**Spear-fishing ROV set**

**Who it is for**
- Shore and small-boat anglers who want to hunt fish by camera without diving.
- A mid-priced product, 500 sets a year.

**What it is**
- A tethered underwater vehicle that fires one spear, with a hand-cranked tether reel, a screen and a hand-held transmitter.

**Use**
- Depth 30 m, fresh and salt water, IP68. Reach 80 m along the tether.
- Rating 14.8 V, 300 W.
- Lifts a speared fish of 1 kg weight in water.
- Stalks at 0.2 m/s with the nose within 5° of level.
- The spear's path crosses the centre of the picture at a chosen distance, 0.6 to 1.7 m ahead of the muzzle. Spear speed 10 m/s.
- Less than 1 N buoyant in fresh water, so that it surfaces if power fails.
- Live picture while the reel turns.

**Loads**
- Tether pull on the vehicle: 900 N.
- Fish pulling on the spear's line: 300 N.
- Lifting by the vehicle's handle: 200 N.
- One hand's pull while loading: 150 N.
- Winding torque on the reel: 12 N m.

**Safety**
- No command or electrical fault may fire the spear in air.
- On loss of signal the vehicle stops driving and the spear stays held.
- A loaded spear can be released without power.

**Size and mass**
- Vehicle within 900 x 450 x 400 mm.
- Reel with crank and screen within 600 x 500 x 800 mm.
- Whole set under 20 kg.

**Ownership**
- Nothing watertight has to be opened between trips.
- Everything electrical can be reached for repair with hand tools.

**Design reasoning**

**Power first, because it fixes the rest**

30 m of water is 0.3 MPa, and a 1 kg fish is 9.8 N of lift. At 14.8 V, 300 W is 20 A. I first try to send that down the tether. A 0.5 mm² pair 100 m long has 0.0172 × 200 / 0.5 = 6.9 Ω, so 20 A would lose 138 V. The battery therefore goes aboard: 14.8 V, 6 Ah. The same pair carries only 0.8 A at 30 V to a charger in the hull, so nobody opens the hull to charge.

Four equal thrusters use the rating: 4 × 14.8 V × 5 A = 296 W. The processor holds each to 4.9 A, which leaves room for lamps and logic. Two push along and two push vertically. Two more to control pitch would take 444 W, so I do without them. Each motor turns 320 rpm a volt, which is 0.03 N m an ampere, or 0.15 N m at 5 A. I estimate 15 N of thrust each at 3,600 rpm. The motors run flooded, on plastic bushes, so no shaft seal has to hold 3 bar. The stator base is glass-filled PBT, because nylon would swell in water and change the bushes' fit.

**What floats, what sinks, and what lifts the bow**

The vehicle must weigh what it displaces, about 9.7 kg. I could get the buoyancy from a larger hull. The two floats hold 2.1 litres of foam each (212 g at 100 kg/m³). To replace that, a 100 mm hull would have to grow to about 160 mm, with 2.6 times the water load on its ends and its lift low down. So the hull stays at 100 mm, foam-filled floats sit high outside the frame, and two steel ballast bars lie low under the hull. I estimate 25 mm between the centres of buoyancy and mass, which rights the vehicle with 95 N × 0.025 m = 2.4 N m.

The floats take the upper flanks, so the stern thrusters go below them. They push an estimated 75 mm under the centre of resistance, and the bow rises. At 2.5 N that is 0.19 N m against 2.4 N m, or 4.5°. The processor holds the stern pair to 2.5 N while the gun is armed, which I expect to give 0.25 m/s.

The frame is two 3 mm aluminium plates, 212 mm apart, joined by rods and cradles. A moulded shell would need a tool over half a metre long for 500 a year, and it would hide the hull. The tether's mesh grip hangs by its eye on a 14 mm aluminium rod, 51 mm from one plate. 900 N there bends the rod with 900 × 51 × 161 / 212 = 34.9 N m, or 130 MPa. The cable's seal in the hull carries none of it.

**Holding 115 N with a small servo**

The gun lies between the floats, above the hull. Rubber bands are loaded by hand and need no gas or seals. Their four strands pull 115 N on the spear. The sear's hook catches the spear about 17 mm from its pin, so the bands turn it with 2 N m. If the servo held the sear directly, it would work at its 2 N m stall, and a power cut would fire the spear.

A sprung pawl props the sear's tail instead, with 135 N that passes through the pawl's own pin. With a friction of 0.3, sliding it off takes 135 × 0.3 × (15 + 2.5) mm = 0.7 N m at the pawl, and about 0.3 N m at the servo, which is rated 0.7 N m. Sear, trigger and spear are 17-4PH at 42 HRC, since their edges must not wear.

The gun pivots on its rear rod. Wing screws clamp the front rod in a curved slot, between 3.1° and 7.6° nose down. The spear's line then crosses the camera's axis 0.47 to 1.88 m ahead of the muzzle.

The servo's supply is off until the pilot arms the gun and the vehicle is deeper than 0.5 m. The arming signal also has to pass through an absolute pressure switch in the hull's rear cap, whatever the processor does. Two bare pins with water between them would be simpler, but in air a film of sea water can bridge them until they have drained. No film can close the switch, which is still to be tested dripping wet. It closes at 1.2 bar, give or take 0.05, and opens again above 1.1 bar, while air stays under 1.09 bar. So at sea level the gun arms only at about (1.2 − 1.013) / 0.0981 = 1.9 m, and in a mountain lake under 0.8 bar at about 4 m. A ring pin blocks the trigger until launch, and a 3 mm key through the back wall frees the spear without power.

The line is tied to a 16 mm rod low in the bow, necked to 12 mm. 300 N at mid-span gives 15.9 N m and 94 MPa in the neck.

**A dry hull that opens like a drawer**

The hull is an aluminium tube with a 4 mm wall and two O-rings on each cap. Water stresses the wall with 0.3 × 50 / 4 = 3.8 MPa. The 8 mm acrylic window sees 1.24 × 0.3 × 34² / 8² = 6.7 MPa. Every cable enters the rear cap, and the tray with battery, controllers, board and camera is screwed to that cap. Each thruster, lamp and servo lead makes a spare turn strapped to a side plate, so the tray draws out astern with everything still plugged in.

**A hundred metres on a drum**

The winding space runs from 125 to 154 mm radius over 277 mm, or 7.0 litres, for 3.8 litres of 7 mm cable. That allows loose winding by hand. 12 N m is 100 N at the 120 mm crank and 78 N in the tether. Eight dogs drive the drum with about 91 N each if they share evenly. A bought slip ring in the idle hub passes the picture out, and the monitor's own battery feeds the radio receiver inside the drum.

**Making 500 sets**

The thrusters' plastic parts run to 1,000 or 2,000 a year and reel frames and drum halves to 1,000, so they are moulded, with draft and even walls. Floats are rotomoulded, because they are closed hollow bodies. Plates, cheeks and tray are laser cut, since their holes may still move. Hull tube, caps, spear guides and breech plug are turned. Motors, servo, controllers, penetrators, monitor, transmitter and fasteners are bought. Stainless screws go into aluminium with insulating paste.

**Putting it together**

Thrusters, tray, gun and reel sides are built on the bench. The plates close round the cradled hull and the gun. With the tray lying astern, the leads are threaded and plugged in, the cap is pushed home, the spare turns are strapped and the hull is vacuum tested. Handle and floats go on last. In the drum, the junction box is wired before its lid and the second half go on.

**Against the brief**

- Depth and IP68: the tube sees 3.8 MPa and yields at 240, the window sees 6.7 and breaks at about 70; pressure test and salt-water soak to be done. Reel, screen and transmitter aren't IP68; the buyer must say whether they have to be.
- Reach 80 m: met, 100 m of tether.
- 300 W at 14.8 V: 299 W calculated, not yet shown. At their rated current the thrusters would take 296 W, and two 3 W lamps and 2.5 W of logic would bring it to about 305 W. So the processor caps each thruster's throttle at 4.9 A, a limit to be set in the tank: 4 × 14.8 × 4.9 + 8.5 = 299 W. With 1 W to spare, it must come down if the tank shows more.
- Fish of 1 kg: 30 N of estimated lift against 9.8 N. To be tested, because the floats lie 44 mm above the vertical thrusters' inlets. The fish also hangs about 0.19 m ahead of amidships, so 1.8 N m pulls the bow well down, up to 37° against the 2.4 N m, where 24 N of lift is left.
- Stalk at 0.2 m/s within 5°: 0.25 m/s and 4.5° estimated; to be tested.
- Crossing at 0.6 to 1.7 m: missed at the far end. The straight line crosses at 0.47 to 1.88 m, but at 1.7 m it is at most 10 mm above the camera's axis, and in its last free metre the spear sinks about ½ × 9.81 × 0.87 × (1 / 12)² = 0.03 m. The plates' slot must let the gun lie about 1° flatter.
- Spear at 10 m/s: 12 m/s estimated; to be tested.
- Under 1 N buoyant: 0.6 N estimated in fresh water; tank trim to confirm. Sea water adds about 2.4 N, so the box holds two steel weights of 140 g, which pull down with 0.28 × 9.81 × 0.87 = 2.4 N under water. They are strapped to the ballast bars and slid along them until the vehicle lies level. In fresh water they must come off: they would make the vehicle 2.4 − 0.6 = 1.8 N heavy, and it would sink if power failed. The model below leaves them out.
- Live picture while reeling: met by the slip ring.
- 900 N on the tether: met, 130 MPa in the rod, whose 6061-T6 yields at 240.
- 300 N on the line: met, 94 MPa in the rod's neck, of the same alloy. The line is 1.2 mm braided polyethylene, bought to break at 1,000 N or more; a knot that costs it 60% still leaves 400 N.
- 200 N on the handle: met; even as a simple beam its 10 mm rod sees 93 MPa, and 5052-H32 yields at about 160.
- 150 N while loading: at most 42 MPa, of about 200 at yield, in the band post, with the band at the far end of its waist. The pull also twists the muzzle block with 150 × 44 mm = 6.6 N m, and its two M3 screws hold in acetal; to be tested.
- 12 N m on the reel: about 6 MPa on the dogs if all eight share; to be tested.
- No firing in air, and safe on lost signal: provided for, except that a converter failing shorted would feed the servo past the pressure switch. A second MOSFET in that supply, worked through the switch, must be added before release; fault tests to be done, also with the pressure switch dripping wet.
- Release without power: met, by the key, with a push of 0.7 / 0.012 = 58 N.
- Vehicle size: met, just under 800 x 393 x 358 mm without the tether and its grip.
- Reel size: met, 529 mm wide, under 445 mm deep with the guide swung out, and at most 704 mm high with the screen tilted.
- Set under 20 kg: 18.4 kg estimated with the sea-water weights; to be weighed.
- Charging with hull and drum shut: met, through a socket on the drum, though 6 Ah at 1 A takes over six hours.
- Repair with hand tools: met for everything in the hull and the drum; missed for the motors' stators and the lamps' LEDs, which are bonded in and are replaced with their housings. Loose ones would need a fastener inside each rotor and another seal in each lamp, so I ask the buyer whether changing the housing will do.
- Price: not costed; parts and moulds have to be priced before release.

The main weakness is pitch. Full stern thrust would stand the vehicle nearly on its tail, so it travels slowly, and no thruster can correct that. Full thrust also empties the battery in about 18 minutes. The reel's brake only parks the drum: its 2 N m slips at a 13 N pull. Hoisted out by its tether, the vehicle would drop and whirl the crank, so the drum needs a ratchet that holds at least 98 N × 0.154 m = 15.1 N m, with the sea-water weights aboard, plus the pull of the fish's full weight in air, and can be lifted to pay out. Winding that weight up would overload the reel, which is built for 12 N m, so a label on the crank's arm tells the user to lift the vehicle out by its handle. The ratchet is missed: the model below doesn't have it, and it can't be released without it. Still to be worked out are the fish's weight in air, which is many times its 1 kg in water, the teeth on the polypropylene drum and the pawl's seat in the frame.

design.py (build123d, millimetres) builds the pieces and their assembly, and ends with product, the parts list, where each made piece names the folder of its shop programs. Its other words: bodies: what moves as one, the first standing still; joins: how the copies of a body hold; joints: a tree, each at 0 in the pose drawn; stops: copies that meet at the end of a range; followers: pushed along until they touch; springs: their two ends; cables: drawn only; order: each copy with the way it comes from, and how far; show: about six seconds of the product at work; pushed: stays until it is moved on; yearly: how many are made in a year; spec: the ratings, loads, sizes and flows of such a product; drives: what moves each axis; tools: tool points with their payload; balances: it walks, flies, swims or balances. Part 1 of 5:

FILE: design.py
"""Spear-fishing ROV with its tether reel, monitor and transmitter."""
import functools
import math
from bisect import bisect
from itertools import accumulate

from build123d import *


BASE = (Align.CENTER, Align.CENTER, Align.MIN)
TOP = (Align.CENTER, Align.CENTER, Align.MAX)
SIDES = (-1, 1)  # starboard, port
PITCH = {2.5: 0.45, 3: 0.5, 4: 0.7, 5: 0.8, 6: 1, 8: 1.25, 10: 1.5}
CLEAR = {2.5: 2.9, 3: 3.4, 4: 4.5, 5: 5.5, 6: 6.6, 8: 9}
PILOT = {2.2: 1.75, 2.9: 2.3, 4.2: 3.35, 5.5: 4.4}  # for tapping screws in plastic
SHEET, BEND_R = 2, 2  # brackets, cheeks and tray
EDGE_BREAK = 0.3  # on the cut edges of side plates and barrel; it is not drawn

# ---- Frame (x, z)
PLATE_T, INNER = 3, 106
OUTER = INNER + PLATE_T
PLATE_H, STERN_X, BOW_X, NOSE_X = 235, -252, 266, 280
PLATE = [(STERN_X, 22, 12), (-200, 0, 60), (190, 0, 120), (BOW_X, 26, 14), (BOW_X, 135, 4), (NOSE_X, 143, 4), (NOSE_X, 186, 5),
         (145, PLATE_H, 30), (-190, PLATE_H, 30), (STERN_X, 205, 10)]
WINDOW_XS, WINDOW_Z, WINDOW_W, WINDOW_H = (-148, -102, -56, 24, 70, 116, 162), 35, 30, 44
SLOT_SPANS, SLOT_ROWS = ((-130, -22), (66, 126), (146, 186)), ((184, 28), (135, 44))  # from and to; height and width
BOW_WINDOWS = [[(197, 19, 4), (251, 37, 6), (251, 70, 6), (201, 70, 4)], [(162, 87, 4), (207, 87, 4), (222, 152, 4), (198, 152, 4), (198, 104, 4)]]
LEAD_HOLES, LEAD_HOLE_D = ((-2, 100), (-124, 78)), 12
ROD_D, ROD_THREAD, ROD_WASHER_T = 8, 12, 1.5
AIM_ROD_L = 2 * (INNER - ROD_WASHER_T)
ANCHOR_D = 14  # bears 900 N from the tether
ANCHOR_ROD, LOW_RODS = (-242, 178), ((185, 10), (-205, 12))
AIM_SLOT_W, AIM_SLOT_ANGLE, ROD_WASHER_D = 4.5, 11, 20
AIM_RANGE, AIM_BRIDGE = (-2.5, 2), 1  # degrees nose down; a bridge across the slot stops the beam 2 mm short of the hull
CRADLE_XS, CRADLE_T, CRADLE_Z, CRADLE_SCREW_ZS = (-79, 139), 8, 24, (40, 82)
CRADLE_TOP, CRADLE_THREAD, CRADLE_WINDOW = 92, 12, (76, 59, 24, 28)
LINE_ROD_D, LINE_NECK, LINE_D = 16, (12, 4), 1.2  # the spear's line is tied round a neck in the low bow rod, ahead of the hull
COIL_AT, COIL_PITCH, COIL_BELT_W, COIL_BELT_RS = (-190, 128), 6, 10, (20, 43)  # each lead's spare turn, strapped to the plate behind the float
COIL_RS = (36, 41, 31, 27, 23)  # of the heave, surge, two lamp and servo leads
STRAP_T, STRAP_W, STRAP_SCREW_Y, STRAP_FOOT, STRAP_GAP = 1, 12, 62, 69, 0.6  # its screws draw the gap shut
BALLAST_W, BALLAST_T, BALLAST_ENDS, BALLAST_YS = 25, 8, (-86, 168), (-66, 48)  # trims it level, against servo and canister to port, and 0.6 N light in fresh water
TETHER_D, ANCHOR_Y, ANCHOR_DROOP, ANCHOR_COLLAR = 7, -55, 26, (25, 12, 6)  # the collars' outside, width and screw
STOCKING_EYE, STOCKING_CORD, STOCKING_REACH, STOCKING_L = 23, 3, 55, 100  # the cable grip at each end of the tether

# ---- Floats: x along, y high, z outward from the plate
FLOAT_X, FLOAT_Z, FLOAT_WALL, FLOAT_GAP, FLOAT_PARTING = -10, 175, 3, 3.5, 13
FLOAT_HALF = [(60, 55, 70), (140, 55, 70), (175, 51, 67), (203, 40, 55), (220, 32, 42), (233, 26, 31)]  # x, half height, width
FLOAT_ROWS = [(s * x, -h, h, FLOAT_GAP, w, (2.7, 4), FLOAT_PARTING) for s in SIDES for x, h, w in FLOAT_HALF[::s]]
FLOAT_BOLT_X, FLOAT_HOLE, FLOAT_SEAT, FLOAT_POCKET_W, FLOAT_FOOT_D, FLOAT_PORT_D = 215, 6.6, 20, 22, 18, 20
FLOAT_SLOT = 18  # the bow bolt's slot in the plate takes up 1 % of moulding scatter and 30 K

# ---- Handle
HANDLE_X, HANDLE_D, HANDLE_Y, HANDLE_TOP, HANDLE_R, HANDLE_FOOT = 5, 10, 91, 335, 70, 178
HANDLE_FLAT, HANDLE_SCREW_ZS, SLEEVE_D, SLEEVE_FOOT = 44, (188, 210), 28, 236
FLAT_T, FLAT_W = 0.4 * HANDLE_D, 1.96 * HANDLE_D

# ---- Thrusters: z along the flow from the inlet, y toward the plate
THRUSTER_Y, SIDE_THRUSTER, STERN_THRUSTER = 155, (-2, 76), (-162, 68)
GUARD_D, GUARD_L, GUARD_BORE, GUARD_DRAFT = 78, 74, 73.6, 1
GUARD_WINDOW_Z, GUARD_WINDOW = 53, (24, 27, 9)
FOOT_ZS, FOOT_D, FOOT_H = (27, 51), 10, THRUSTER_Y - OUTER
BASE_Z, BASE_D, BASE_H, BASE_WALL, ARM_T, ARM_PAD = 10, 34, 10, 2.2, 3, (7, 9)
TUBE_D, TUBE_L, BUSH_D, BUSH_L, BUSH_FLANGE = 9, 31, 5.5, 6, (9.5, 0.75)
NOSE_H, NOSE_TIP, NOSE_WALL, NOSE_SCREW_R, NOSE_SEAT, LEAD_R, LEAD_D = 20, 2, 2, 11.5, 2.5, 9.5, 4
STATOR_D, STATOR_Z, STATOR_H, RING_D, RING_BORE, RING_Z = 22, 22, 18, 28, 25.6, 21.5
HUB_Z, HUB_SPIGOT, HUB_FLANGE, PROP_SCREW_R, SHAFT_D, SHAFT_L = 42, 3, 3, 8, 4, 45
HUB_TOP = HUB_Z + HUB_SPIGOT + HUB_FLANGE
ROTOR_HUB = [(1.985, 0), (RING_BORE / 2 - 0.33, 0), (RING_BORE / 2 - 0.03, 0.3), (RING_BORE / 2 - 0.03, HUB_SPIGOT), (RING_D / 2, HUB_SPIGOT),
             (RING_D / 2, HUB_SPIGOT + HUB_FLANGE), (1.985, HUB_SPIGOT + HUB_FLANGE)]
PROP_D, PROP_HUB_D, PROP_HUB_L, PROP_END, BLADES = 68, 32.6, 18, 2.5, 3
BLADE_Z = -7
BLADE = [(9, 10, 0.55, 2.6), (17, 12, 0.44, 2.3), (26, 14, 0.3, 1.8), (35, 9, 0.23, 1.2)]  # radius, half chord, slope, thickness

# ---- Hull: z forward from the tube's rear end, y up
HULL_X, HULL_Z, HULL_D, HULL_BORE, HULL_L = -135, 98, 100, 92, 300
SEAL_BORE, PLUG_L, CAP_FLANGE, CAP_FLOOR, CAP_ROOM = 93, 22, 8, 9, 82
CORD, GROOVE_D, GROOVE_W, GROOVE_ZS = 2.5, 89, 3.4, (10, 15.5)
CAP_SCREW_Z, CAP_SCREW_ANGLES = 5, (110, 230, 350)
RELIEF_BORE, RELIEF_L, LEAD_IN_L = 94.6, 7.2, 2.2  # wider than the O-rings, so that they pass the screw holes untouched
PRY_R, PRY_W, PRY_ANGLES = 47.6, 2, (45, 225)  # two slots in each cap's flange take a screwdriver
PORT_R, PORT_THREAD, PORT_ANGLES, SENSOR_AT = 34, 10, [90 + 40 * k for k in range(9)], (10.5, -6)  # M10 penetrators
VIEW_D, WINDOW_T, WINDOW_RING_T, WINDOW_SCREW_R, FACE_GROOVE_D = 56, 8, 3, 42, 68
SEAL_SEAT = [(RELIEF_BORE / 2 + 0.4, 0), (RELIEF_BORE / 2, 0.4), (RELIEF_BORE / 2, RELIEF_L), (SEAL_BORE / 2, RELIEF_L + LEAD_IN_L), (SEAL_BORE / 2, PLUG_L + 1), (HULL_BORE / 2, PLUG_L + 2)]
HULL_TUBE = [(HULL_D / 2, 0), (HULL_D / 2, HULL_L), *[(r, HULL_L - z) for r, z in SEAL_SEAT], *SEAL_SEAT[::-1]]
PLUG_R, STEP_R = SEAL_BORE / 2 - 0.05, RELIEF_BORE / 2 - 0.05
CAP_STEP = [(STEP_R, 0), (STEP_R, RELIEF_L - 0.2), (PLUG_R, RELIEF_L + 0.6)]
CAP_RIM = [(HULL_D / 2 - 0.6, -CAP_FLANGE), (HULL_D / 2, 0.6 - CAP_FLANGE), (HULL_D / 2, 0), *CAP_STEP,
           *[p for z in GROOVE_ZS for p in ((PLUG_R, z), (GROOVE_D / 2, z), (GROOVE_D / 2, z + GROOVE_W), (PLUG_R, z + GROOVE_W))],
           (PLUG_R, PLUG_L - 0.8), (PLUG_R - 0.8, PLUG_L), (CAP_ROOM / 2, PLUG_L), (CAP_ROOM / 2, CAP_FLOOR)]
REAR_CAP = [(0, -CAP_FLANGE), *CAP_RIM, (0, CAP_FLOOR)]
FRONT_CAP = [(VIEW_D / 2, -CAP_FLANGE), *CAP_RIM, (VIEW_D / 2, CAP_FLOOR)]
TRAY_W, TRAY_NECK, TRAY_NECK_L, TRAY_L, TRAY_LIP, TRAY_FRONT_W = 84, 28, 24, 262, 16, 56
TRAY_SCREW_Y, TRAY_REAR_XS, TRAY_FRONT_XS = 10.5, (-7.5, 7.5), (-21, 21)
BULKHEAD_D, BULKHEAD_T, CAMERA_SCREWS, CAMERA_LEAD = 91.4, 3, ((-9, -8), (9, -8)), (0, 24)
BATTERY, BATTERY_Z, BATTERY_PAD, BELT_ZS, BELT_W = (46, 34, 160), 175, 2, (135, 215), 12
BELT_T = 1.2
ESC, ESC_Z, ESC_XS, TRAY_LEAD_Z, TRAY_LEAD_L = (17, 7, 34), 56, (-30, -10, 10, 30), 83, 18
CHARGER = (43, 14, 21)
BOARD, BOARD_T, BOARD_Z, BOARD_HOLES, BOARD_POST = (130, 70), 1.6, 175, (122, 62), 6
ESC_PLUGS = [(-57, y) for y in (-20, -6.7, 6.7, 20)]
PLUGS = {"battery": (-44, 0), "switch": (-22, -28), "lamps": (-6, 28), "servo": (14, 28), "tether": (44, -20), "camera": (58, 4), "charger": (-42, -28), "depth": (32, 28), "pressure": (46, 28)}

# ---- Lamps
LAMP_X, LAMP_Y, LAMP_Z, LAMP_D, LAMP_L, STEM_D, STEM_L = 281, 91, 176, 24, 20, 10, 19
LAMP_LEAD_D, LAMP_LEAD_APART, SERVO_LEAD_D, CORES_D = 2.5, 2.8, 3, 3
LENS_D, LENS_T, LED_D, LED_DEPTH, LAMP_SCREW = 20, 3, 17, 11, (268, 151)
LAMP_BODY = [(2, -STEM_L), (STEM_D / 2 - 0.7, -STEM_L), (STEM_D / 2, 0.7 - STEM_L), (STEM_D / 2, -2), (STEM_D / 2 - 0.8, -2), (STEM_D / 2 - 0.8, 0),
             (LAMP_D / 2, 0), (LAMP_D / 2, LAMP_L - 0.6), (LAMP_D / 2 - 0.6, LAMP_L), (LENS_D / 2 + 0.1, LAMP_L), (LENS_D / 2 + 0.1, LAMP_L - LENS_T - 1),
             (LED_D / 2, LAMP_L - LENS_T - 1), (LED_D / 2, LAMP_L - LED_DEPTH), (2, LAMP_L - LED_DEPTH)]

# ---- Gun: x forward from the muzzle, along the spear
MUZZLE, GUN_PITCH = (342, 178), 5.6
BARREL_D, BARREL_WALL, BARREL_L, FIN_SLOT = 25, 1, 634, 3
BEAM_W, BEAM_H, BEAM_WALL, BEAM_ENDS = 25, 20, 2, (-648, -62)
BEAM_Z = -BARREL_D / 2 - BEAM_H / 2
GUN_ROD_XS, CLIP_XS = (-94, -494), (-200, -430)
GUN_SCREW, BEAM_SLEEVE_D = 3, 7  # the sleeves keep the bolts from crushing the beam
GUIDE_XS, GUIDE_L, GUIDE_D, GUIDE_BORE, GUIDE_PITCH = (-30, -290, -552), 36, BARREL_D - 2 * BARREL_WALL - 0.4, 6.3, 20
GUIDE_FUNNEL, GUIDE_SLOT, GUIDE_FLARE = 15, 3.6, (6, 4)  # the funnel finds the spear's tail; the fin's slot is wider than the barrel's and flared
MUZZLE_T, MUZZLE_SEAT, WING_STEP, BAND_POST_AT = 10, (20, 5), (50, 4), (-18, 44)
MUZZLE_HALF = [(-2, 26, 0), (-4, 55, 3), (-32, 55, 3), (-46, 28, 10), (BEAM_ENDS[1], 20, 2)]
MUZZLE_OUTLINE = MUZZLE_HALF + [(x, -y, r) for x, y, r in MUZZLE_HALF[::-1]]
BAND_POST_L = 11
BAND_POST = [(2.15, 0), (5.5, 0), (5.5, -1.5), (3.5, -1.5), (3.5, 1.5 - BAND_POST_L), (5.5, 1.5 - BAND_POST_L), (5.5, 0.4 - BAND_POST_L), (5.1, -BAND_POST_L), (2.15, -BAND_POST_L)]
CONDUIT_D, CONDUIT_Y, CONDUIT_ENDS = 18, 50, (-460, -150)  # level with the beam, outside the cocked bands' path
CLIP_POST_L, CLIP_FLOOR, CLIP_W, CLIP_MOUTH = 20, 3, 12, 17
CANISTER_D, CANISTER_WALL, CANISTER_ENDS, CANISTER_Y, CANISTER_Z = 36, 1.5, (32, 182), 82, 157
CANISTER_BORE = CANISTER_D - 2 * CANISTER_WALL
CANISTER_SCREWS, CANISTER_BRACKET_W, CANISTER_LEG = (7, 19), 24, 17
CANISTER_PLUG = [(3, 0), (CANISTER_BORE / 2 - 0.2, 0), (CANISTER_BORE / 2 - 0.2, 25.5), (CANISTER_BORE / 2 - 0.6, 26), (3, 26)]
CANISTER_MOUTH = [(14, -8), (CANISTER_BORE / 2 - 0.6, -8), (CANISTER_BORE / 2 - 0.2, -7.5), (CANISTER_BORE / 2 - 0.2, 0), (CANISTER_D / 2, 0),
                  (CANISTER_D / 2, 5), (CANISTER_D / 2 - 1, 6), (7, 6), (6, 5), (6, 2), (14, 2)]

# ---- Release: in the gun's side view, from the rear of the box and the spear's axis
BOX_X, BOX_L, BOX_TOP, BOX_FOOT, BOX_BOLT_XS = -644, 64, 72, -32, (8, 52)
LEVER_T, LEVER_PLAY, SEAR_PIN, TRIGGER_PIN, PIVOT_D = 5, 0.6, (24, 19), (9, 34), 5
PIVOTS, PIVOT_BORE, PIVOT_FLOAT, EYE_D = (SEAR_PIN, TRIGGER_PIN), 5.2, 0.5, 2.5
SEAR_TURN, HOOK_X, HOOK_Z, HEEL_X, HEEL_Z, HEEL_L, SEAR_SLOT = 15, 38, 1.3, 28, -2, 5.5, (14, 54, 6)
NOTCH_Z, NOTCH_L, NOTCH_PLAY = 0.8, 11, 0.8
OVERTRAVEL, SEAR_BACK = 0.5, -1.4  # the spear goes a little past home, so that the pawl surely drops in
PAWL_R, PAWL_DIP, PAWL_GAP, PROP_R = 15, 6, 0.1, 16.5  # the pawl props the sear's tail by 3 mm, and lets go after 12 degrees
FINGER_R, FINGER_ANGLE, FINGER_W, TRIGGER_TURN = 31, 34, 5, 20  # the finger lies along the line from the trigger's pin to the servo's shaft
TAIL_L, TAIL_ANGLE, TAIL_W, WALL_FOOT, POKE_Z = 16, -112, 6, 15, 22  # the tail rests against the inside of the back wall
SERVO_AT, HORN_R, HORN_ANGLE, SERVO_TURN, HORN_NOTCH = (43, 56), 10, -106, 70, (40, 45, 10, 8)
SERVO_CASE, SERVO_EARS, SERVO_HOLES, SERVO_UP, SERVO_DOWN, SERVO_SHIFT = (40.4, 20), (54.5, 2.5), (49.5, 10), 10, 28, -10.1  # standard-size servo
SERVO_GLAND = (2, -SERVO_CASE[1] / 2, 7 - SERVO_DOWN)
SAFETY_D, SAFETY_PLAY, POST_D, POST_NECK, POST_REACH = 5, 0.3, 6, 4, 34
SEAR_EYE, TRIGGER_EYE, SPRING_ANGLES, SPRING_SPAN, SPRING_POST_L = (40, 21), (7, 42), (60, 70), 22, 17
SPRING_D, SPRING_WIRE, SPRING_COILS, SPRING_FREE = 8, 0.7, 8.25, 19
SPEAR_D, SPEAR_END, SPEAR_TIP, SPEAR_THREAD, TAIL_CHAMFER = 6, 22, 84, 10, 1
SPEAR_TAIL, NOTCH_X = BOX_X + HEEL_X, BOX_X + HOOK_X - NOTCH_PLAY
FIN_X, FIN_L, FIN_T, FIN_SEAT, FIN_ROOT, FIN_TOP = -520, 20, 2, 2.1, 0.5, 20
BREECH_L, BREECH_TAIL, BREECH_SCREW_XS = SPEAR_TAIL - HEEL_L - OVERTRAVEL + BARREL_L, 78, (-642, -628)
BREECH_COLLAR_D, BREECH_COLLAR_ZS = 30, (-21, -15)
BREECH_PLUG = [(0, -BREECH_TAIL), (BARREL_D / 2 - 1, -BREECH_TAIL), (BARREL_D / 2, 1 - BREECH_TAIL), (BARREL_D / 2, BREECH_COLLAR_ZS[0]), *[(BREECH_COLLAR_D / 2, z) for z in BREECH_COLLAR_ZS],
               (BARREL_D / 2, BREECH_COLLAR_ZS[1]), (BARREL_D / 2, 0), (GUIDE_D / 2, 0), (GUIDE_D / 2, BREECH_L - 0.6), (GUIDE_D / 2 - 0.6, BREECH_L), (0, BREECH_L)]
SPEAR_GUIDE = [(GUIDE_BORE / 2 + 1, 0), (GUIDE_D / 2 - 0.5, 0), (GUIDE_D / 2, 0.5), (GUIDE_D / 2, GUIDE_L - 0.5), (GUIDE_D / 2 - 0.5, GUIDE_L),
               (GUIDE_FUNNEL / 2, GUIDE_L), (GUIDE_BORE / 2, GUIDE_L - (GUIDE_FUNNEL - GUIDE_BORE) / 2), (GUIDE_BORE / 2, 1)]
CLIP_GROOVE = (4, 0.7, 9)  # DIN 6799: groove, thickness, outside

# ---- Reel: z outward along the drum's axis, y up
REEL_AT, REEL_TURN, AXLE_H, CRANK_POSE = (-697, -38), 3, 214.4, 186
FRAME_IN, FRAME_T, FRAME_WALL, DRAFT = 162, 30, 3, 1.5
LEG_ANGLE, LEG_L, LEG_HALF, LEG_R, HEAD_Y, HEAD_HALF = -47, 269, 42, 28, 244, 45
FOOT_FROM, FOOT_DEPTH, POCKET_FLOOR, LEG_POCKET, HEAD_POCKET = 208, 18, 10, (122, 255, 19), (102, 208, 24)
HUB_RECESS, HUB_FLOOR, JOURNAL_D, JOURNAL_PLAY = 74, 18, 36, 0.5
BAR_AT, BAR_D, BAR_THREAD, HEAD_SCREW = 243, 16, 15, (31, 226)
BAR_L = 2 * (FRAME_IN + POCKET_FLOOR - FRAME_WALL)
COVER_H, COVER_WALL, COVER_HOLE, DISH, COVER_SCREW_R = 4, 2.5, 62, (70, 56, -1.5), 47
SLIP_D, SLIP_FLANGE, SLIP_CIRCLE = 22, (44.5, 2.4), 35  # 22 mm capsule slip ring
SLIP_PLATE, SLIP_SCREW_R, SLIP_LEAD = (62, 3), 26, (-14, 56)
SLIP_PLUG, SLIP_THREAD = (6.5, 26), (5, 5)  # M5 x 0.5 round connector, which passes the journal's hole
BRAKE_ANGLE, BRAKE_Z, BRAKE_NUT_R, BRAKE_L = 28, 7, 26, 75
SHOE_R, SHOE_W, SHOE_T, SHOE_Z = 23.5, 9, 10, 1  # it bears on the journal short of the dogs' slots
DOG_POINT, SHOE_SOCKET = (4, 2), (4.2, 2.3)  # the screw's point carries the shoe
END_T, END_FOOT, CLAMP_AT = 26, 196, 14
SPIGOT_Y, SPIGOT_D, SPIGOT_L, SPIGOT_ROOT_R = 223, 26, 16, 1.25
ARCH_Y, ARCH_D, ARCH_FOOT, ARCH_WALL, ARCH_HALF, ARCH_LEAD = 240, 32, 221, 2.4, FRAME_IN - END_T, 62
ARCH = [(28, ARCH_Y, 16, 16), (40, 239.8, 16, 16.1), (68, 237.5, 16.5, 17), (96, 232.5, 17.7, 20), (118, 226.5, 19, 24.5), (ARCH_HALF + 1, ARCH_FOOT, 19.5, 31)]  # along, centre, half height, half width
FLANGE_R, FLANGE_Z, DRUM_WALL, RIM_Z, CORE_R, RECESS_FLOOR = 190, 158, 3, 131, 125, 143
RECESS = [(114, -19), (154, -46), (178, -30), (178, 30), (154, 46), (114, 19)]
RECESSES, RECESS_SLOPE, RIM_RIBS = 8, 28, 24
SOCKET_R, SOCKET_D, SOCKET_L, SOCKET_HOLE, SOCKET_BELT = 126, 14, 28, (116.5, 8), (143, 10)  # it lies in a recess; its lead goes straight into the core
JOURNAL_TOP, JOURNAL_FLOOR, JOURNAL_BORE, JOURNAL_HOLE, END_PLAY = 179, 168, 30, 9, 1
DOGS, DOG_W, DOG_DEPTH, WELL_R = 8, 3.4, 6, 76
CASE, CASE_WALL, CASE_LID, CASE_BOSS, CASE_POST = (100, 68, 40), 3, 10, 7, 8  # the junction box in the drum
CASE_LUGS, CASE_SCREWS, GLAND_Z = (114, 40), (88, 56), 28
GLANDS = {"tether": (-19, -1, 20, 24, TETHER_D), "slip ring": (-26, 1, 15, 18, 3), "socket": (-4, 1, 15, 18, 3)}  # x, side, across flats, length, cable
LINK_BOARD, LINK_HOLES = (78, 34), 69
RECEIVER, RECEIVER_X = (18, 30, 8), 20
LINK_PLUGS = {"tether": (-19, -12), "slip ring": (-22, 12), "socket": (-8, 12), "receiver": (4, 12)}
COIL_R, COIL_HALF = 154, RECESS_FLOOR - DRUM_WALL - 1.5
CRANK_Z, CRANK_T, CRANK_R, CRANK_HUB_R, CRANK_TIP_R, CRANK_SKIRT = 202, 20, 120, 27, 15, 17
GRIP_L, GRIP_D, GRIP_WALL, SPINDLE_D, SPINDLE_L, WASHER_T = 105, 27, 2.4, 10, 50, 1.6
CRANK_WASHER = (6.4, 17, 3)  # bridges the journal's hole
BUTTON_X, BUTTON, PEG_D, PEG_PITCH = 88, (24, 17, 4), 3, 10
LABEL_X, LABEL = 29, (84, 26, 0.5)  # on the flat of the crank's arm, between its hub's edge and the button
RIBBED_D, RIBBED_HALF = 21, FRAME_IN - FOOT_DEPTH
FAIRLEAD_AT, FAIRLEAD_L, FAIRLEAD_H, FAIRLEAD_LEAN, FAIRLEAD_WALL, FAIRLEAD_BORE = -84, 52, 72, 15, 3.6, RIBBED_D + 0.5

# ---- Monitor and transmitter
BALL_Z, BALL_D, MONITOR, MONITOR_UP, HOOD_H = 506, 18, (162, 106, 22), 32, 116
CLAMP_DROP, CLAMP_SCREW_X = BALL_Z - AXLE_H - ARCH_Y, -33
KEY_FOOT = [(0, -3), (4, -3), (4, -2), (2.5, -2), (2.5, 0)]  # keeps a key in its case
RADIO_X, RADIO_TILT, RADIO_T, RADIO_SEAT, STICKS = -131, 48, 46, 6, (55, 102)


# ======== Shapes that several pieces share
def polar(r, angle, about=(0, 0), aside=0):
    c, s = math.cos(math.radians(angle)), math.sin(math.radians(angle))
    return (about[0] + r * c - aside * s, about[1] + r * s + aside * c)


def outline(corners, z=0):
    """A face through corners (x, y) or (x, y, radius)."""
    with BuildSketch() as sketch:
        Polygon(*[c[:2] for c in corners], align=None)
        for c in corners:
            if len(c) > 2 and c[2]:
                fillet(sketch.vertices().sort_by_distance((*c[:2], 0))[0], c[2])
    face = sketch.sketch.face()
    return Pos(0, 0, z) * (face if face.normal_at().Z > 0 else -face)


def mirrored(half):
    return half + [(-c[0], *c[1:]) for c in half[::-1] if c[0]]


def grown(face, by, kind=Kind.ARC):
    wire = face.outer_wire().offset_2d(by, kind)
    new = Face(wire)
    return new if new.normal_at().dot(face.normal_at()) > 0 else -new


def drafted(face, height, draft):
    """A prism that narrows away from its face, upward or downward."""
    prism, z = Solid.extrude_taper(face, (0, 0, abs(height)), draft), face.center().Z
    return prism if (prism.center().Z > z) == (height > 0) else prism.mirror(Plane.XY.offset(z))


def turned(profile):
    """A round body about z from corners (r, z)."""
    with BuildPart() as body:
        revolve(Plane.XZ * outline(profile), axis=Axis.Z)
    return body.part


def pin(d, z0, z1, draft=0.5):
    """A round boss or core pin, d across at z0, that narrows toward z1."""
    return turned([(0, z0), (d / 2, z0), (d / 2 - abs(z1 - z0) * math.tan(math.radians(draft)), z1), (0, z1)])


def pilot(d, z0, z1, wider=0.0):
    """The cored hole for a tapping screw that enters at z0."""
    return pin(PILOT[d] + 0.1 + wider, z0, z1, 0.6)


def rib(x0, x1, t, z0, z1, draft=0.5):
    return drafted(outline([(x0, -t / 2), (x1, -t / 2), (x1, t / 2), (x0, t / 2)], z0), z1 - z0, draft)


def drill_depth(d, depth):
    return depth + 3 * PITCH[d]


def tapped(d, depth, above=0.0):
    """A blind tapped hole down from z = 0, with its core hole and drill point."""
    core, deep = (d - PITCH[d]) / 2, drill_depth(d, depth)
    return turned([(0, above), (d / 2, above), (d / 2, -depth), (core, -depth), (core, -deep), (0, -deep - 0.6 * core)])


def facing(at, way, x_dir=None):
    """The place at a point whose z points along way."""
    return Location(Plane(at, x_dir=x_dir, z_dir=way))


def angle_section(a, b, t=SHEET, r=BEND_R):
    """A bent strip: outer corner at the origin, legs a along x and b along y."""
    return outline([(0, 0, r + t), (a, 0), (a, t), (t, t, r), (t, b), (0, b)])


def section(x, y0, y1, z0, z1, n, mid, slope):
    """The outline across x: widest at mid, with fullness n above and below, and draft."""
    y, half, edges = (y0 + y1) / 2, (y1 - y0) / 2, []
    for high, power in zip((z1 - mid, z0 - mid), n):
        lean = min(slope * abs(high), 0.6 * half)
        turns = [k * math.pi / 400 for k in range(401)]
        rise = [abs(math.sin(t)) ** (2 / power) if 0 < k < 400 else 0 for k, t in enumerate(turns)]
        fine = [Vector(x, y + (half - lean * r) * math.copysign(abs(math.cos(t)) ** (2 / power), math.cos(t)), mid + high * r) for t, r in zip(turns, rise)]
        run = [0, *accumulate((b - a).length for a, b in zip(fine, fine[1:]))]
        spots = [(bisect(run, s := run[-1] * k / 12) - 1, s) for k in range(1, 12)]
        points = [fine[0], *(fine[i] + (fine[i + 1] - fine[i]) * ((s - run[i]) / (run[i + 1] - run[i])) for i, s in spots), fine[-1]]
        ways = [Vector(0, -lean, way * high).normalized() * (run[-1] / 12) for way in (1, -1)]
        edges.append(Edge.make_spline(points, ways, parameters=list(range(13)), scale=False))
    return Wire(edges)


def even(rows, count):
    """Rows at even steps, on curves that pass through the given ones without overshoot."""
    flat = [(*r[:5], *r[5], r[6]) for r in rows]
    steps = [math.hypot(b[0] - a[0], max(abs(v - u) for u, v in zip(a[1:5], b[1:5]))) for a, b in zip(flat, flat[1:])]
    rates = [[(v - u) / h for u, v in zip(a, b)] for a, b, h in zip(flat, flat[1:], steps)]
    slopes = [rates[0], *([2 * p * q / (p + q) if p * q > 0 else 0 for p, q in zip(a, b)] for a, b in zip(rates, rates[1:])), rates[-1]]
    out = []
    for i in range(count):
        s, k = i * sum(steps) / (count - 1), 0
        while k < len(steps) - 1 and s > steps[k]:
            s, k = s - steps[k], k + 1
        t, h = s / steps[k], steps[k]
        r = [(1 + 2 * t) * (1 - t) ** 2 * a + t * (1 - t) ** 2 * h * p + t * t * (3 - 2 * t) * b + t * t * (t - 1) * h * q for a, b, p, q in zip(flat[k], flat[k + 1], slopes[k], slopes[k + 1])]
        out.append((*r[:5], (r[5], r[6]), r[7]))
    return out


def lofted(rows, wall=0.0, edge=6, count=36):
    """A smooth body along x through rows (x, y0, y1, z0, z1, fullness, widest), its flat ends rounded by edge beyond the last rows; with wall, the room inside."""
    slope = lambda k, i: (rows[min(k + 1, len(rows) - 1)][i] - rows[max(k - 1, 0)][i]) / (rows[min(k + 1, len(rows) - 1)][0] - rows[max(k - 1, 0)][0])
    inset = [(r[0], *(r[i] + wall * math.hypot(1, slope(k, i)) * (1 if i % 2 else -1) for i in range(1, 5)), *r[5:]) for k, r in enumerate(rows)]
    radius = edge - wall
    end = lambda r, way: [(r[0] - way * radius * math.sqrt(1 - f * f), *(r[i] + radius * (1 - f) * (1 if i % 2 else -1) for i in range(1, 5)), *r[5:]) for f in (0.4, 0.7, 0.9, 1)]
    laid = even(end(inset[0], 1) + inset[1:-1] + end(inset[-1], -1)[::-1], count)
    return Solid.make_loft([section(*r, math.tan(math.radians(2))) for r in laid])


# ======== Places
SIDE_VIEW = Location(Plane.XZ)  # x along, y up, z toward starboard
GUN = Pos(MUZZLE[0], 0, MUZZLE[1]) * Rot(0, GUN_PITCH, 0)
BOX = GUN * Pos(BOX_X, 0, 0) * SIDE_VIEW
HULL = facing((HULL_X, 0, HULL_Z), (1, 0, 0), (0, 1, 0))
BOW_CAP = HULL * Pos(0, 0, HULL_L) * Rot(0, 180, 0)
TRAY = HULL * Pos(0, 0, CAP_FLOOR)
THRUSTERS = [*[facing((SIDE_THRUSTER[0], s * THRUSTER_Y, SIDE_THRUSTER[1]), (0, 0, -1), (s, 0, 0)) for s in SIDES],
             *[facing((STERN_THRUSTER[0], s * THRUSTER_Y, STERN_THRUSTER[1]), (-1, 0, 0), (0, 0, -s)) for s in SIDES]]
FLOATS = [facing((FLOAT_X, s * OUTER, FLOAT_Z), (0, s, 0), (-s, 0, 0)) for s in SIDES]
LAMPS = [facing((LAMP_X, s * LAMP_Y, LAMP_Z), (1, 0, 0), (0, 1, 0)) for s in SIDES]
CANISTER = facing((CANISTER_ENDS[0], CANISTER_Y, CANISTER_Z), (1, 0, 0), (0, 1, 0))
ANCHOR = facing((ANCHOR_ROD[0], ANCHOR_Y, ANCHOR_ROD[1]), (0, 1, 0), (-1, 0, 0)) * Rot(0, 0, -ANCHOR_DROOP) * Pos((STOCKING_EYE - ANCHOR_D) / 2, 0, 0)
REEL = Pos(*REEL_AT, 0) * Rot(0, 0, REEL_TURN)
REEL_SIDES = [REEL * Pos(0, 0, AXLE_H) * SIDE_VIEW * Rot(0, turn, 0) for turn in (0, 180)]  # crank side, idle side
REEL_FRAMES = [side * Pos(0, 0, FRAME_IN) for side in REEL_SIDES]
DRUMS = [REEL_SIDES[0] * Rot(0, 0, CRANK_POSE) * Rot(0, turn, 0) for turn in (0, 180)]
CRANK = DRUMS[0] * Pos(0, 0, CRANK_Z)
GRIP = CRANK * Pos(CRANK_R, 0, CRANK_T)
BALL = REEL * Pos(0, CLAMP_AT, BALL_Z)
RADIO = Pos(RADIO_X, -INNER, PLATE_H) * Rot(RADIO_TILT, 0, 0) * Pos(0, 0, RADIO_SEAT)


def spot(place, *xyz):
    return [round(v, 3) for v in (place * Pos(*xyz)).position]


def way(place, *xyz):
    return [round(v, 5) for v in (place * Pos(*xyz)).position - place.position]


GUN_RODS = [tuple(spot(GUN, x, 0, BEAM_Z)[::2]) for x in GUN_ROD_XS]
RODS = [GUN_RODS[0], LOW_RODS[0], GUN_RODS[1], LOW_RODS[1], ANCHOR_ROD]  # the first two take wing screws
FOOT_SCREWS = [tuple(spot(t, 0, 0, z)[::2]) for t in THRUSTERS[::2] for z in FOOT_ZS]
CANISTER_TOP = CANISTER_Z + CANISTER_D / 2
BRACKET_SCREWS = [(CANISTER_ENDS[0] + x, CANISTER_TOP + CANISTER_LEG - 5) for x in CANISTER_SCREWS]
POST_AT = polar(POST_REACH, SEAR_TURN, SEAR_PIN, POST_D / 2)
SAFETY_AT = polar(TAIL_L - 1, TAIL_ANGLE, TRIGGER_PIN, (TAIL_W + SAFETY_D) / 2 + SAFETY_PLAY)  # in front of the trigger's tail
SPRING_POSTS = [polar(SPRING_SPAN, angle, eye) for angle, eye in zip(SPRING_ANGLES, (SEAR_EYE, TRIGGER_EYE))]
SERVO_SCREWS = [(SERVO_AT[0] + SERVO_SHIFT + i * SERVO_HOLES[0] / 2, SERVO_AT[1] + j * SERVO_HOLES[1] / 2) for i in SIDES for j in SIDES]
CHEEK_Z = BEAM_W / 2
SERVO = BOX * Pos(*SERVO_AT, -CHEEK_Z - SHEET - SERVO_EARS[1])
BAR_XY = polar(BAR_AT, LEG_ANGLE)
FAIRLEAD = REEL_SIDES[0] * Pos(*BAR_XY, -FAIRLEAD_AT) * Rot(0, 0, -FAIRLEAD_LEAN) * Rot(0, 90, 0)
BRAKE = Pos(0, 0, BRAKE_Z) * Rot(0, 0, BRAKE_ANGLE) * Rot(0, 90, 0)  # z runs outward from the drum's axis
GUIDE_SCREW_XS = [x + s * GUIDE_PITCH / 2 for x in GUIDE_XS for s in SIDES]
BEAM_SCREW_XS, BARREL_SCREW_XS = [*GUIDE_SCREW_XS[2:], *BREECH_SCREW_XS], [*GUIDE_SCREW_XS, BREECH_SCREW_XS[1]]


# ======== Frame
def make_side_plate():
    pivot, reach = GUN_RODS[1], math.dist(*GUN_RODS)
    slack = math.degrees((AIM_SLOT_W - 4) / 2 / reach)  # of the wing screw in the slot
    with BuildPart() as plate:
        with BuildSketch():
            add(outline(PLATE))
            with Locations(*[(x, WINDOW_Z) for x in WINDOW_XS]):
                RectangleRounded(WINDOW_W, WINDOW_H, 5, mode=Mode.SUBTRACT)
            for x0, x1 in SLOT_SPANS:
                for z, high in SLOT_ROWS:
                    with Locations(((x0 + x1) / 2, z)):
                        RectangleRounded(x1 - x0, high, 8, mode=Mode.SUBTRACT)
            for corners in BOW_WINDOWS:
                add(outline(corners), mode=Mode.SUBTRACT)
            for start, end in ((AIM_RANGE[0] + slack, AIM_RANGE[1] - slack), (AIM_RANGE[1] + AIM_BRIDGE, AIM_SLOT_ANGLE)):
                with BuildLine(mode=Mode.PRIVATE) as sweep_of_rod:
                    CenterArc(pivot, reach, -GUN_PITCH - start, start - end)
                SlotArc(sweep_of_rod.wire(), AIM_SLOT_W, mode=Mode.SUBTRACT)
            for d, places in ((CLEAR[4], [*RODS[1:], *FOOT_SCREWS, LAMP_SCREW, *[(x, z) for x in CRADLE_XS for z in CRADLE_SCREW_ZS], *[(HANDLE_X, z) for z in HANDLE_SCREW_ZS]]),
                              (CLEAR[5], [(FLOAT_X - FLOAT_BOLT_X, FLOAT_Z)]), (CLEAR[3], BRACKET_SCREWS), (LEAD_HOLE_D, LEAD_HOLES)):
                with Locations(*places):
                    Circle(d / 2, mode=Mode.SUBTRACT)
            with Locations((FLOAT_X + FLOAT_BOLT_X, FLOAT_Z)):
                SlotOverall(FLOAT_SLOT, CLEAR[5], mode=Mode.SUBTRACT)
            with Locations(*[(COIL_AT[0], COIL_AT[1] + r + s * PLATE_T / 2) for s, r in zip(SIDES, COIL_BELT_RS)]):
                SlotOverall(COIL_BELT_W + 4, PLATE_T, mode=Mode.SUBTRACT)
        extrude(amount=PLATE_T)
    return plate.part


def make_tapped_bar(d, length, thread, depth):
    with BuildPart() as bar:
        Cylinder(d / 2, length)
        with Locations(*[facing((0, 0, s * length / 2), (0, 0, s)) for s in SIDES]):
            add(tapped(thread, depth), mode=Mode.SUBTRACT)
    return bar.part


def make_tie_rod():
    return make_tapped_bar(ROD_D, 2 * INNER, 4, ROD_THREAD)


def make_aim_rod():
    """It carries the gun's front; a washer at each end bridges the plate's slot."""
    return make_tapped_bar(ROD_D, AIM_ROD_L, 4, ROD_THREAD)


def make_anchor_rod():
    """The tether's grip hangs on it by an eye, so the pull goes through its axis."""
    return make_tapped_bar(ANCHOR_D, 2 * INNER, 4, ROD_THREAD)


def make_line_rod():
    """The foremost member under the gun: from its neck the spear's line runs free ahead, aside and down."""
    with BuildPart() as rod:
        add(make_tapped_bar(LINE_ROD_D, 2 * INNER, 4, ROD_THREAD))
        with Locations((0, 0, -LINE_NECK[1] / 2)):
            add(make_ring(LINE_NECK[0], 2 * LINE_ROD_D, LINE_NECK[1]), mode=Mode.SUBTRACT)
    return rod.part


def make_coil_belt():
    """It passes through two slots of the plate, which lies from y = 0 outward, and round the leads' spare turns."""
    with BuildPart() as belt:
        with BuildSketch():
            held = outline([(r, y) for r, ys in zip(COIL_BELT_RS, ((PLATE_T, -10), (-10, PLATE_T))) for y in ys])
            add(grown(held, BELT_T))
            add(held, mode=Mode.SUBTRACT)
        extrude(amount=COIL_BELT_W / 2, both=True)
    return belt.part


CRADLE_TAPS = [((x, y, CRADLE_T / 2), out) for s, ballast in zip(SIDES, BALLAST_YS) for x, y, out in (
    *[(s * INNER, z, (s, 0, 0)) for z in CRADLE_SCREW_ZS], (s * STRAP_SCREW_Y, CRADLE_TOP, (0, 1, 0)), (ballast, CRADLE_Z, (0, -1, 0)))]


def make_cradle(holes=True):
    with BuildPart() as cradle:
        with BuildSketch():
            add(outline([(-INNER, CRADLE_Z, 2), (INNER, CRADLE_Z, 2), (INNER, CRADLE_TOP, 2), (-INNER, CRADLE_TOP, 2)]))
            with Locations((0, HULL_Z)):
                Circle(HULL_D / 2, mode=Mode.SUBTRACT)
            with Locations(*[(s * CRADLE_WINDOW[0], CRADLE_WINDOW[1]) for s in SIDES]):  # way for the leads
                RectangleRounded(*CRADLE_WINDOW[2:], 6, mode=Mode.SUBTRACT)
        extrude(amount=CRADLE_T)
        if holes:
            with Locations(*[facing(*tap) for tap in CRADLE_TAPS]):
                add(tapped(4, CRADLE_THREAD), mode=Mode.SUBTRACT)
    return cradle.part


STRAP_DROP = HULL_Z - CRADLE_TOP - STRAP_GAP


def make_hull_strap():
    drop, r = STRAP_DROP, HULL_D / 2
    with BuildPart() as strap:
        with BuildSketch():
            Circle(r + STRAP_T)
            Circle(r, mode=Mode.SUBTRACT)
            split(bisect_by=Plane.ZX)
            foot = Pos(r, -drop) * angle_section(STRAP_FOOT - r, drop, STRAP_T)
            add([foot, -foot.mirror(Plane.YZ)])
        extrude(amount=STRAP_W / 2, both=True)
        with Locations(*[facing((s * STRAP_SCREW_Y, -drop, 0), (0, 1, 0)) for s in SIDES]):
            Cylinder(CLEAR[4] / 2, 3 * STRAP_T, mode=Mode.SUBTRACT)
    return strap.part


def make_ballast_bar():
    with BuildPart() as bar:
        with Locations((sum(BALLAST_ENDS) / 2, 0, 0)):
            Box(BALLAST_ENDS[1] - BALLAST_ENDS[0], BALLAST_W, BALLAST_T, align=BASE)
        with Locations(*[(x, 0, BALLAST_T) for x in CRADLE_XS]):
            Hole(CLEAR[4] / 2)
    return bar.part


def float_pockets(wall=0.0):
    """The bolt recess in each nose."""
    x0, half = FLOAT_BOLT_X - FLOAT_POCKET_W / 2 - wall, FLOAT_POCKET_W / 2 + wall
    pocket = drafted(outline([(x0 - 2, -half - 2, 8 + wall), (x0 + 60, -half - 2), (x0 + 60, half + 2), (x0 - 2, half + 2, 8 + wall)], FLOAT_SEAT + 50), -50 - wall, 2)
    pocket = pocket.fillet(3 + wall, pocket.faces().sort_by(Axis.Z)[0].edges().filter_by(lambda edge: edge.center().X < x0 + 50))
    return [pocket, Rot(0, 0, 180) * pocket]


@functools.cache
def float_body():
    with BuildPart() as body:
        add(lofted(FLOAT_ROWS))
        with Locations(*[(s * FLOAT_BOLT_X, 0, 0) for s in SIDES]):  # feet keep it off the screw heads
            add(pin(FLOAT_FOOT_D, FLOAT_PARTING - 3, 0, 20))
        add(float_pockets(), mode=Mode.SUBTRACT)
        with Locations(*[(s * FLOAT_BOLT_X, 0, 0) for s in SIDES]):
            Cylinder(FLOAT_HOLE / 2, 3 * FLOAT_SEAT, mode=Mode.SUBTRACT)
    return body.part


@functools.cache
def float_room(wall=FLOAT_WALL):
    with BuildPart() as room:
        add(lofted(FLOAT_ROWS, wall))
        add(float_pockets(wall), mode=Mode.SUBTRACT)
        with Locations(*[(s * FLOAT_BOLT_X, 0, 0) for s in SIDES]):
            Cylinder(FLOAT_HOLE / 2 + wall, 3 * FLOAT_SEAT, mode=Mode.SUBTRACT)
        skin = [edge for face in room.faces() if face.area > 20000 for edge in face.edges()]
        fillet([edge for edge in skin if abs((at := edge.center()).X) > FLOAT_BOLT_X - 20 and at.Z > FLOAT_SEAT - 1 and abs(at.Y) < 17], 1.2)  # the ridge round each recess
    return room.part


FLOAT_W = FLOAT_HALF[0][2]


def make_float():
    with BuildPart() as shell:
        add(float_body())
        add(float_room(), mode=Mode.SUBTRACT)
        with Locations((0, 0, FLOAT_W)):  # the foam is poured in here
            Cylinder(FLOAT_PORT_D / 2, 4 * FLOAT_WALL, mode=Mode.SUBTRACT)
    return shell.part


def make_float_foam():
    with BuildPart() as foam:
        add(float_room(FLOAT_WALL + 0.5))
        Box(2 * FLOAT_HALF[-1][0], 4 * FLOAT_W, 4 * FLOAT_W, mode=Mode.INTERSECT)
        with Locations((0, 0, FLOAT_W)):
            Cylinder(FLOAT_PORT_D / 2 + 0.2, 14, mode=Mode.SUBTRACT)
    return foam.part


def make_float_plug():
    r = FLOAT_PORT_D / 2
    with BuildPart() as plug:
        add(turned([(0, -6), (r - 0.5, -6), (r, -5.5), (r, 0), (r + 3, 0), (r + 3, 1.2), (r + 2, 2), (r - 1, 2), (r - 2, 0.6), (0, 0.6)]))
        Box(FLOAT_PORT_D, 3, 2, align=BASE)  # the rib that spins it
    return plug.part


def handle_path(foot):
    with BuildLine(Plane.XZ) as path:
        FilletPolyline((-HANDLE_Y, foot), (-HANDLE_Y, HANDLE_TOP), (HANDLE_Y, HANDLE_TOP), (HANDLE_Y, foot), radius=HANDLE_R)
    return path.wire()


def round_along(path, d, bore=0):
    with BuildPart() as body:
        with BuildSketch(Plane(path @ 0, z_dir=path % 0)):
            Circle(d / 2)
            if bore:
                Circle(bore / 2, mode=Mode.SUBTRACT)
        sweep(path=path)
    return body.part


def make_handle():
    shoulder = HANDLE_FOOT + HANDLE_FLAT
    with BuildPart() as handle:
        add(round_along(handle_path(shoulder + 1.2 * HANDLE_D), HANDLE_D))
        for s in SIDES:  # the ends are hammered flat
            with BuildSketch(Plane.XY.offset(shoulder)) as flat:
                with Locations((s * HANDLE_Y, 0)):
                    Rectangle(FLAT_T, FLAT_W)
            with BuildSketch(Plane.XY.offset(shoulder + 1.2 * HANDLE_D)):
                with Locations((s * HANDLE_Y, 0)):
                    Circle(HANDLE_D / 2)
            loft()
            extrude(flat.sketch, amount=-HANDLE_FLAT)
        with Locations(*[facing((0, 0, z), (1, 0, 0)) for z in HANDLE_SCREW_ZS]):
            Cylinder(CLEAR[4] / 2, 2 * OUTER, mode=Mode.SUBTRACT)
    return handle.part


def make_handle_sleeve():
    path = handle_path(SLEEVE_FOOT)
    with BuildPart() as sleeve:
        add(round_along(path, SLEEVE_D, 0.96 * HANDLE_D))
        with Locations(*[facing(path @ (k / 45), path % (k / 45)) for k in range(1, 45)]):  # ribs
            add(make_ring(SLEEVE_D - 1.2, SLEEVE_D + 4, 1.2), mode=Mode.SUBTRACT)
    return sleeve.part


def make_lamp_bracket(side=-1):
    """Its leaf lies on the plate, its ear carries the lamp, and its tail sets the lamp's dip."""
    ear, x0, (sx, sz) = LAMP_D / 2, LAMP_X - 21, LAMP_SCREW
    with BuildPart() as bracket:
        extrude(Pos(0, 0, LAMP_Z - ear) * Pos(LAMP_X, 0) * Rot(0, 0, 90) * angle_section(INNER - LAMP_Y + ear, LAMP_X - x0), amount=2 * ear, dir=(0, 0, 1))
        extrude(Plane.XZ * outline([(x0, sz - 7, 3), (LAMP_X + 1, sz - 7, 2), (LAMP_X + 1, sz - 41, 2), (LAMP_X + 9, sz - 41, 2), (LAMP_X + 9, sz + 7, 3), (LAMP_X - 7, sz + 7, 2),
                                    (LAMP_X - 7, LAMP_Z - ear), (x0, LAMP_Z - ear)]), amount=-SHEET)
        with Locations(facing((sx, 0, sz), (0, 1, 0))):
            Cylinder(CLEAR[4] / 2, 3 * SHEET, mode=Mode.SUBTRACT)
        with Locations(facing((LAMP_X, INNER - LAMP_Y, LAMP_Z), (1, 0, 0))):
            Cylinder(STEM_D / 2 + 0.1, 3 * SHEET, mode=Mode.SUBTRACT)
        if side > 0:
            mirror(about=Plane.XZ, mode=Mode.REPLACE)
    return bracket.part


def make_port_lamp_bracket():
    return make_lamp_bracket(1)


def make_lamp_body():
    return turned(LAMP_BODY)


def make_lamp_potting():  # closes the stem round the lead
    return make_ring(LAMP_LEAD_D, 2 * LAMP_BODY[0][0], STEM_L + LAMP_L - LED_DEPTH)


def make_lamp_lens():
    return make_ring(0, LENS_D, LENS_T)


def make_lamp_led():
    return turned([(0, 0), (8, 0), (8, 1.6), (4, 1.6), (4, 4), (2.7, 4), (1.8, 6), (0, 6.6)])

def make_tether_grip():
    """A mesh stocking that tightens on the tether as it is pulled. Its eye lies about z; the tether runs along x and leaves beside the eye's cord."""
    ring, aside = (STOCKING_EYE + STOCKING_CORD) / 2, (TETHER_D + STOCKING_CORD) / 2 + 0.2
    root = math.sqrt(ring ** 2 - aside ** 2)
    with BuildPart() as grip:
        with BuildSketch(Plane.XY.offset(-STOCKING_CORD / 2)):
            Circle(ring + STOCKING_CORD / 2)
            Circle(STOCKING_EYE / 2, mode=Mode.SUBTRACT)
        extrude(amount=STOCKING_CORD)
        chamfer(grip.edges().filter_by(GeomType.CIRCLE), 0.6)
        with Locations(facing((root + 0.5, aside, 0), (1, 0, 0))):
            Cylinder(STOCKING_CORD / 2 - 0.1, STOCKING_REACH, align=BASE)
        with Locations(facing((STOCKING_REACH, 0, 0), (1, 0, 0))):
            add(make_ring(TETHER_D, TETHER_D + 2, STOCKING_L))
    return grip.part


# ======== Thruster
def guard_bore(z):
    return GUARD_BORE - 2 * z * math.tan(math.radians(GUARD_DRAFT))


ARMS = [Rot(0, 0, 90 * k) * facing((GUARD_D / 2, 0, BASE_Z + BASE_H / 2), (1, 0, 0)) for k in range(4)]
NOSE = Pos(0, 0, BASE_Z) * Rot(0, 180, 0)
NOSE_SCREWS = [(s * NOSE_SCREW_R, 0) for s in SIDES]
PROP_SCREWS = [(s * PROP_SCREW_R, 0) for s in SIDES]


def guard_window(angle):
    w, h, r = GUARD_WINDOW
    mouth = outline([(-w / 2, -h / 2, r), (w / 2, -h / 2, r), (w / 2, h / 2, r), (-w / 2, h / 2, r)])
    return Rot(0, 0, angle) * facing((GUARD_D / 2 + 25, 0, GUARD_WINDOW_Z), (1, 0, 0), (0, 1, 0)) * drafted(grown(mouth, 0.45), -34, 1)


def guard_pins(angle):
    """What forms the holes on one side: an arm's screw and, toward the plate, the two insert holes."""
    pins = [Rot(0, 0, angle) * ARMS[0] * Pos(0, 0, -5) * make_ring(0, 3.2, 30)]
    return pins + [facing((0, FOOT_H - 7, z), (0, 1, 0)) * make_ring(0, 5, 25) for z in FOOT_ZS if angle == 90]


def make_guard():
    with BuildPart() as guard:
        Cylinder(GUARD_D / 2, GUARD_L, align=BASE)
        chamfer(guard.edges().filter_by(GeomType.CIRCLE), 0.6)
        with Locations(*[facing((0, 0, z), (0, 1, 0)) for z in FOOT_ZS]):  # feet
            Cylinder(FOOT_D / 2, FOOT_H, align=BASE)
        with Locations((0, 0, sum(FOOT_ZS) / 2)):
            Box(2.4, FOOT_H - 1, FOOT_ZS[1] - FOOT_ZS[0], align=(Align.CENTER, Align.MIN, Align.CENTER))
        add(pin(GUARD_BORE, 0, GUARD_L, GUARD_DRAFT), mode=Mode.SUBTRACT)
        add([guard_window(a) for a in (0, 180, 270)], mode=Mode.SUBTRACT)
        add([p for a in (0, 90, 180, 270) for p in guard_pins(a)], mode=Mode.SUBTRACT)
    return guard.part


def arm_pins():
    return [Pos(0, 0, -BASE_Z) * arm * Pos(0, 0, -10.5) * make_ring(0, PILOT[2.9], 35) for arm in ARMS]


def make_stator_base(reamed=True):
    reach, floor = guard_bore(BASE_Z) / 2 - 0.12, BASE_H - BASE_WALL
    with BuildPart() as base:
        add(pin(BASE_D, 0, BASE_H, 1))
        with PolarLocations(0, 4):
            add(rib(BASE_D / 2 - 2, reach - 2, ARM_T, 0, BASE_H, 1))
            add(rib(reach - ARM_PAD[1], reach + 1, ARM_PAD[0] - 1, 0, BASE_H, 1))
        add(pin(2 * reach, 0, BASE_H, GUARD_DRAFT), mode=Mode.INTERSECT)
        add(pin(BASE_D - 2 * BASE_WALL, 0, floor, 1), mode=Mode.SUBTRACT)
        add(pin(TUBE_D + 0.6, floor, 0, 1))
        add(pin(TUBE_D, BASE_H, TUBE_L, 0.6))  # the stator's seat
        with Locations((0, 0, BASE_H)):
            add(pin(TUBE_D + 3, 0, STATOR_Z - BASE_Z - BASE_H, 1))
        with Locations(*NOSE_SCREWS):
            add(pin(4.8, floor, 0, 1))
            Cylinder(PILOT[2.2] / 2, floor, align=BASE, mode=Mode.SUBTRACT)
        add([pin(BUSH_D - 0.5, end, TUBE_L / 2, 0.6) for end in (0, TUBE_L)], mode=Mode.SUBTRACT)
        if reamed:  # both bushes' seats in one pass
            Hole(BUSH_D / 2)
        with Locations((0, LEAD_R)):
            Hole(LEAD_D / 2 + 0.25)
        add(arm_pins(), mode=Mode.SUBTRACT)
    return base.part


def ogive(wall=0.0):
    r, h = BASE_D / 2 - wall, NOSE_H - 1.1 * wall
    with BuildPart() as cone:
        with BuildSketch(Plane.XZ):
            with BuildLine():
                ThreePointArc((r, 0), (0.72 * r, 0.56 * h), (NOSE_TIP / 2, h))
                Polyline((NOSE_TIP / 2, h), (0, h), (0, 0), (r, 0))
            make_face()
        revolve(axis=Axis.Z)
    return cone.part.rotate(Axis.Z, -45)


def make_nose_cone():
    with BuildPart() as nose:
        with Locations(*NOSE_SCREWS):
            add(pin(7.8, NOSE_H, 0, 1))
        add(ogive(0.5), mode=Mode.INTERSECT)
        add(ogive() - ogive(NOSE_WALL))
        with Locations(*NOSE_SCREWS):
            add(pin(5.2, NOSE_H, NOSE_SEAT, 1), mode=Mode.SUBTRACT)
            Hole(1.2)
        with Locations((0, LEAD_R)):
            Hole(LEAD_D / 2 + 0.25)
    return nose.part


def make_rotor_hub():
    with BuildPart() as hub:
        add(turned(ROTOR_HUB))
        with Locations(*PROP_SCREWS):
            Hole(1.5)
    return hub.part
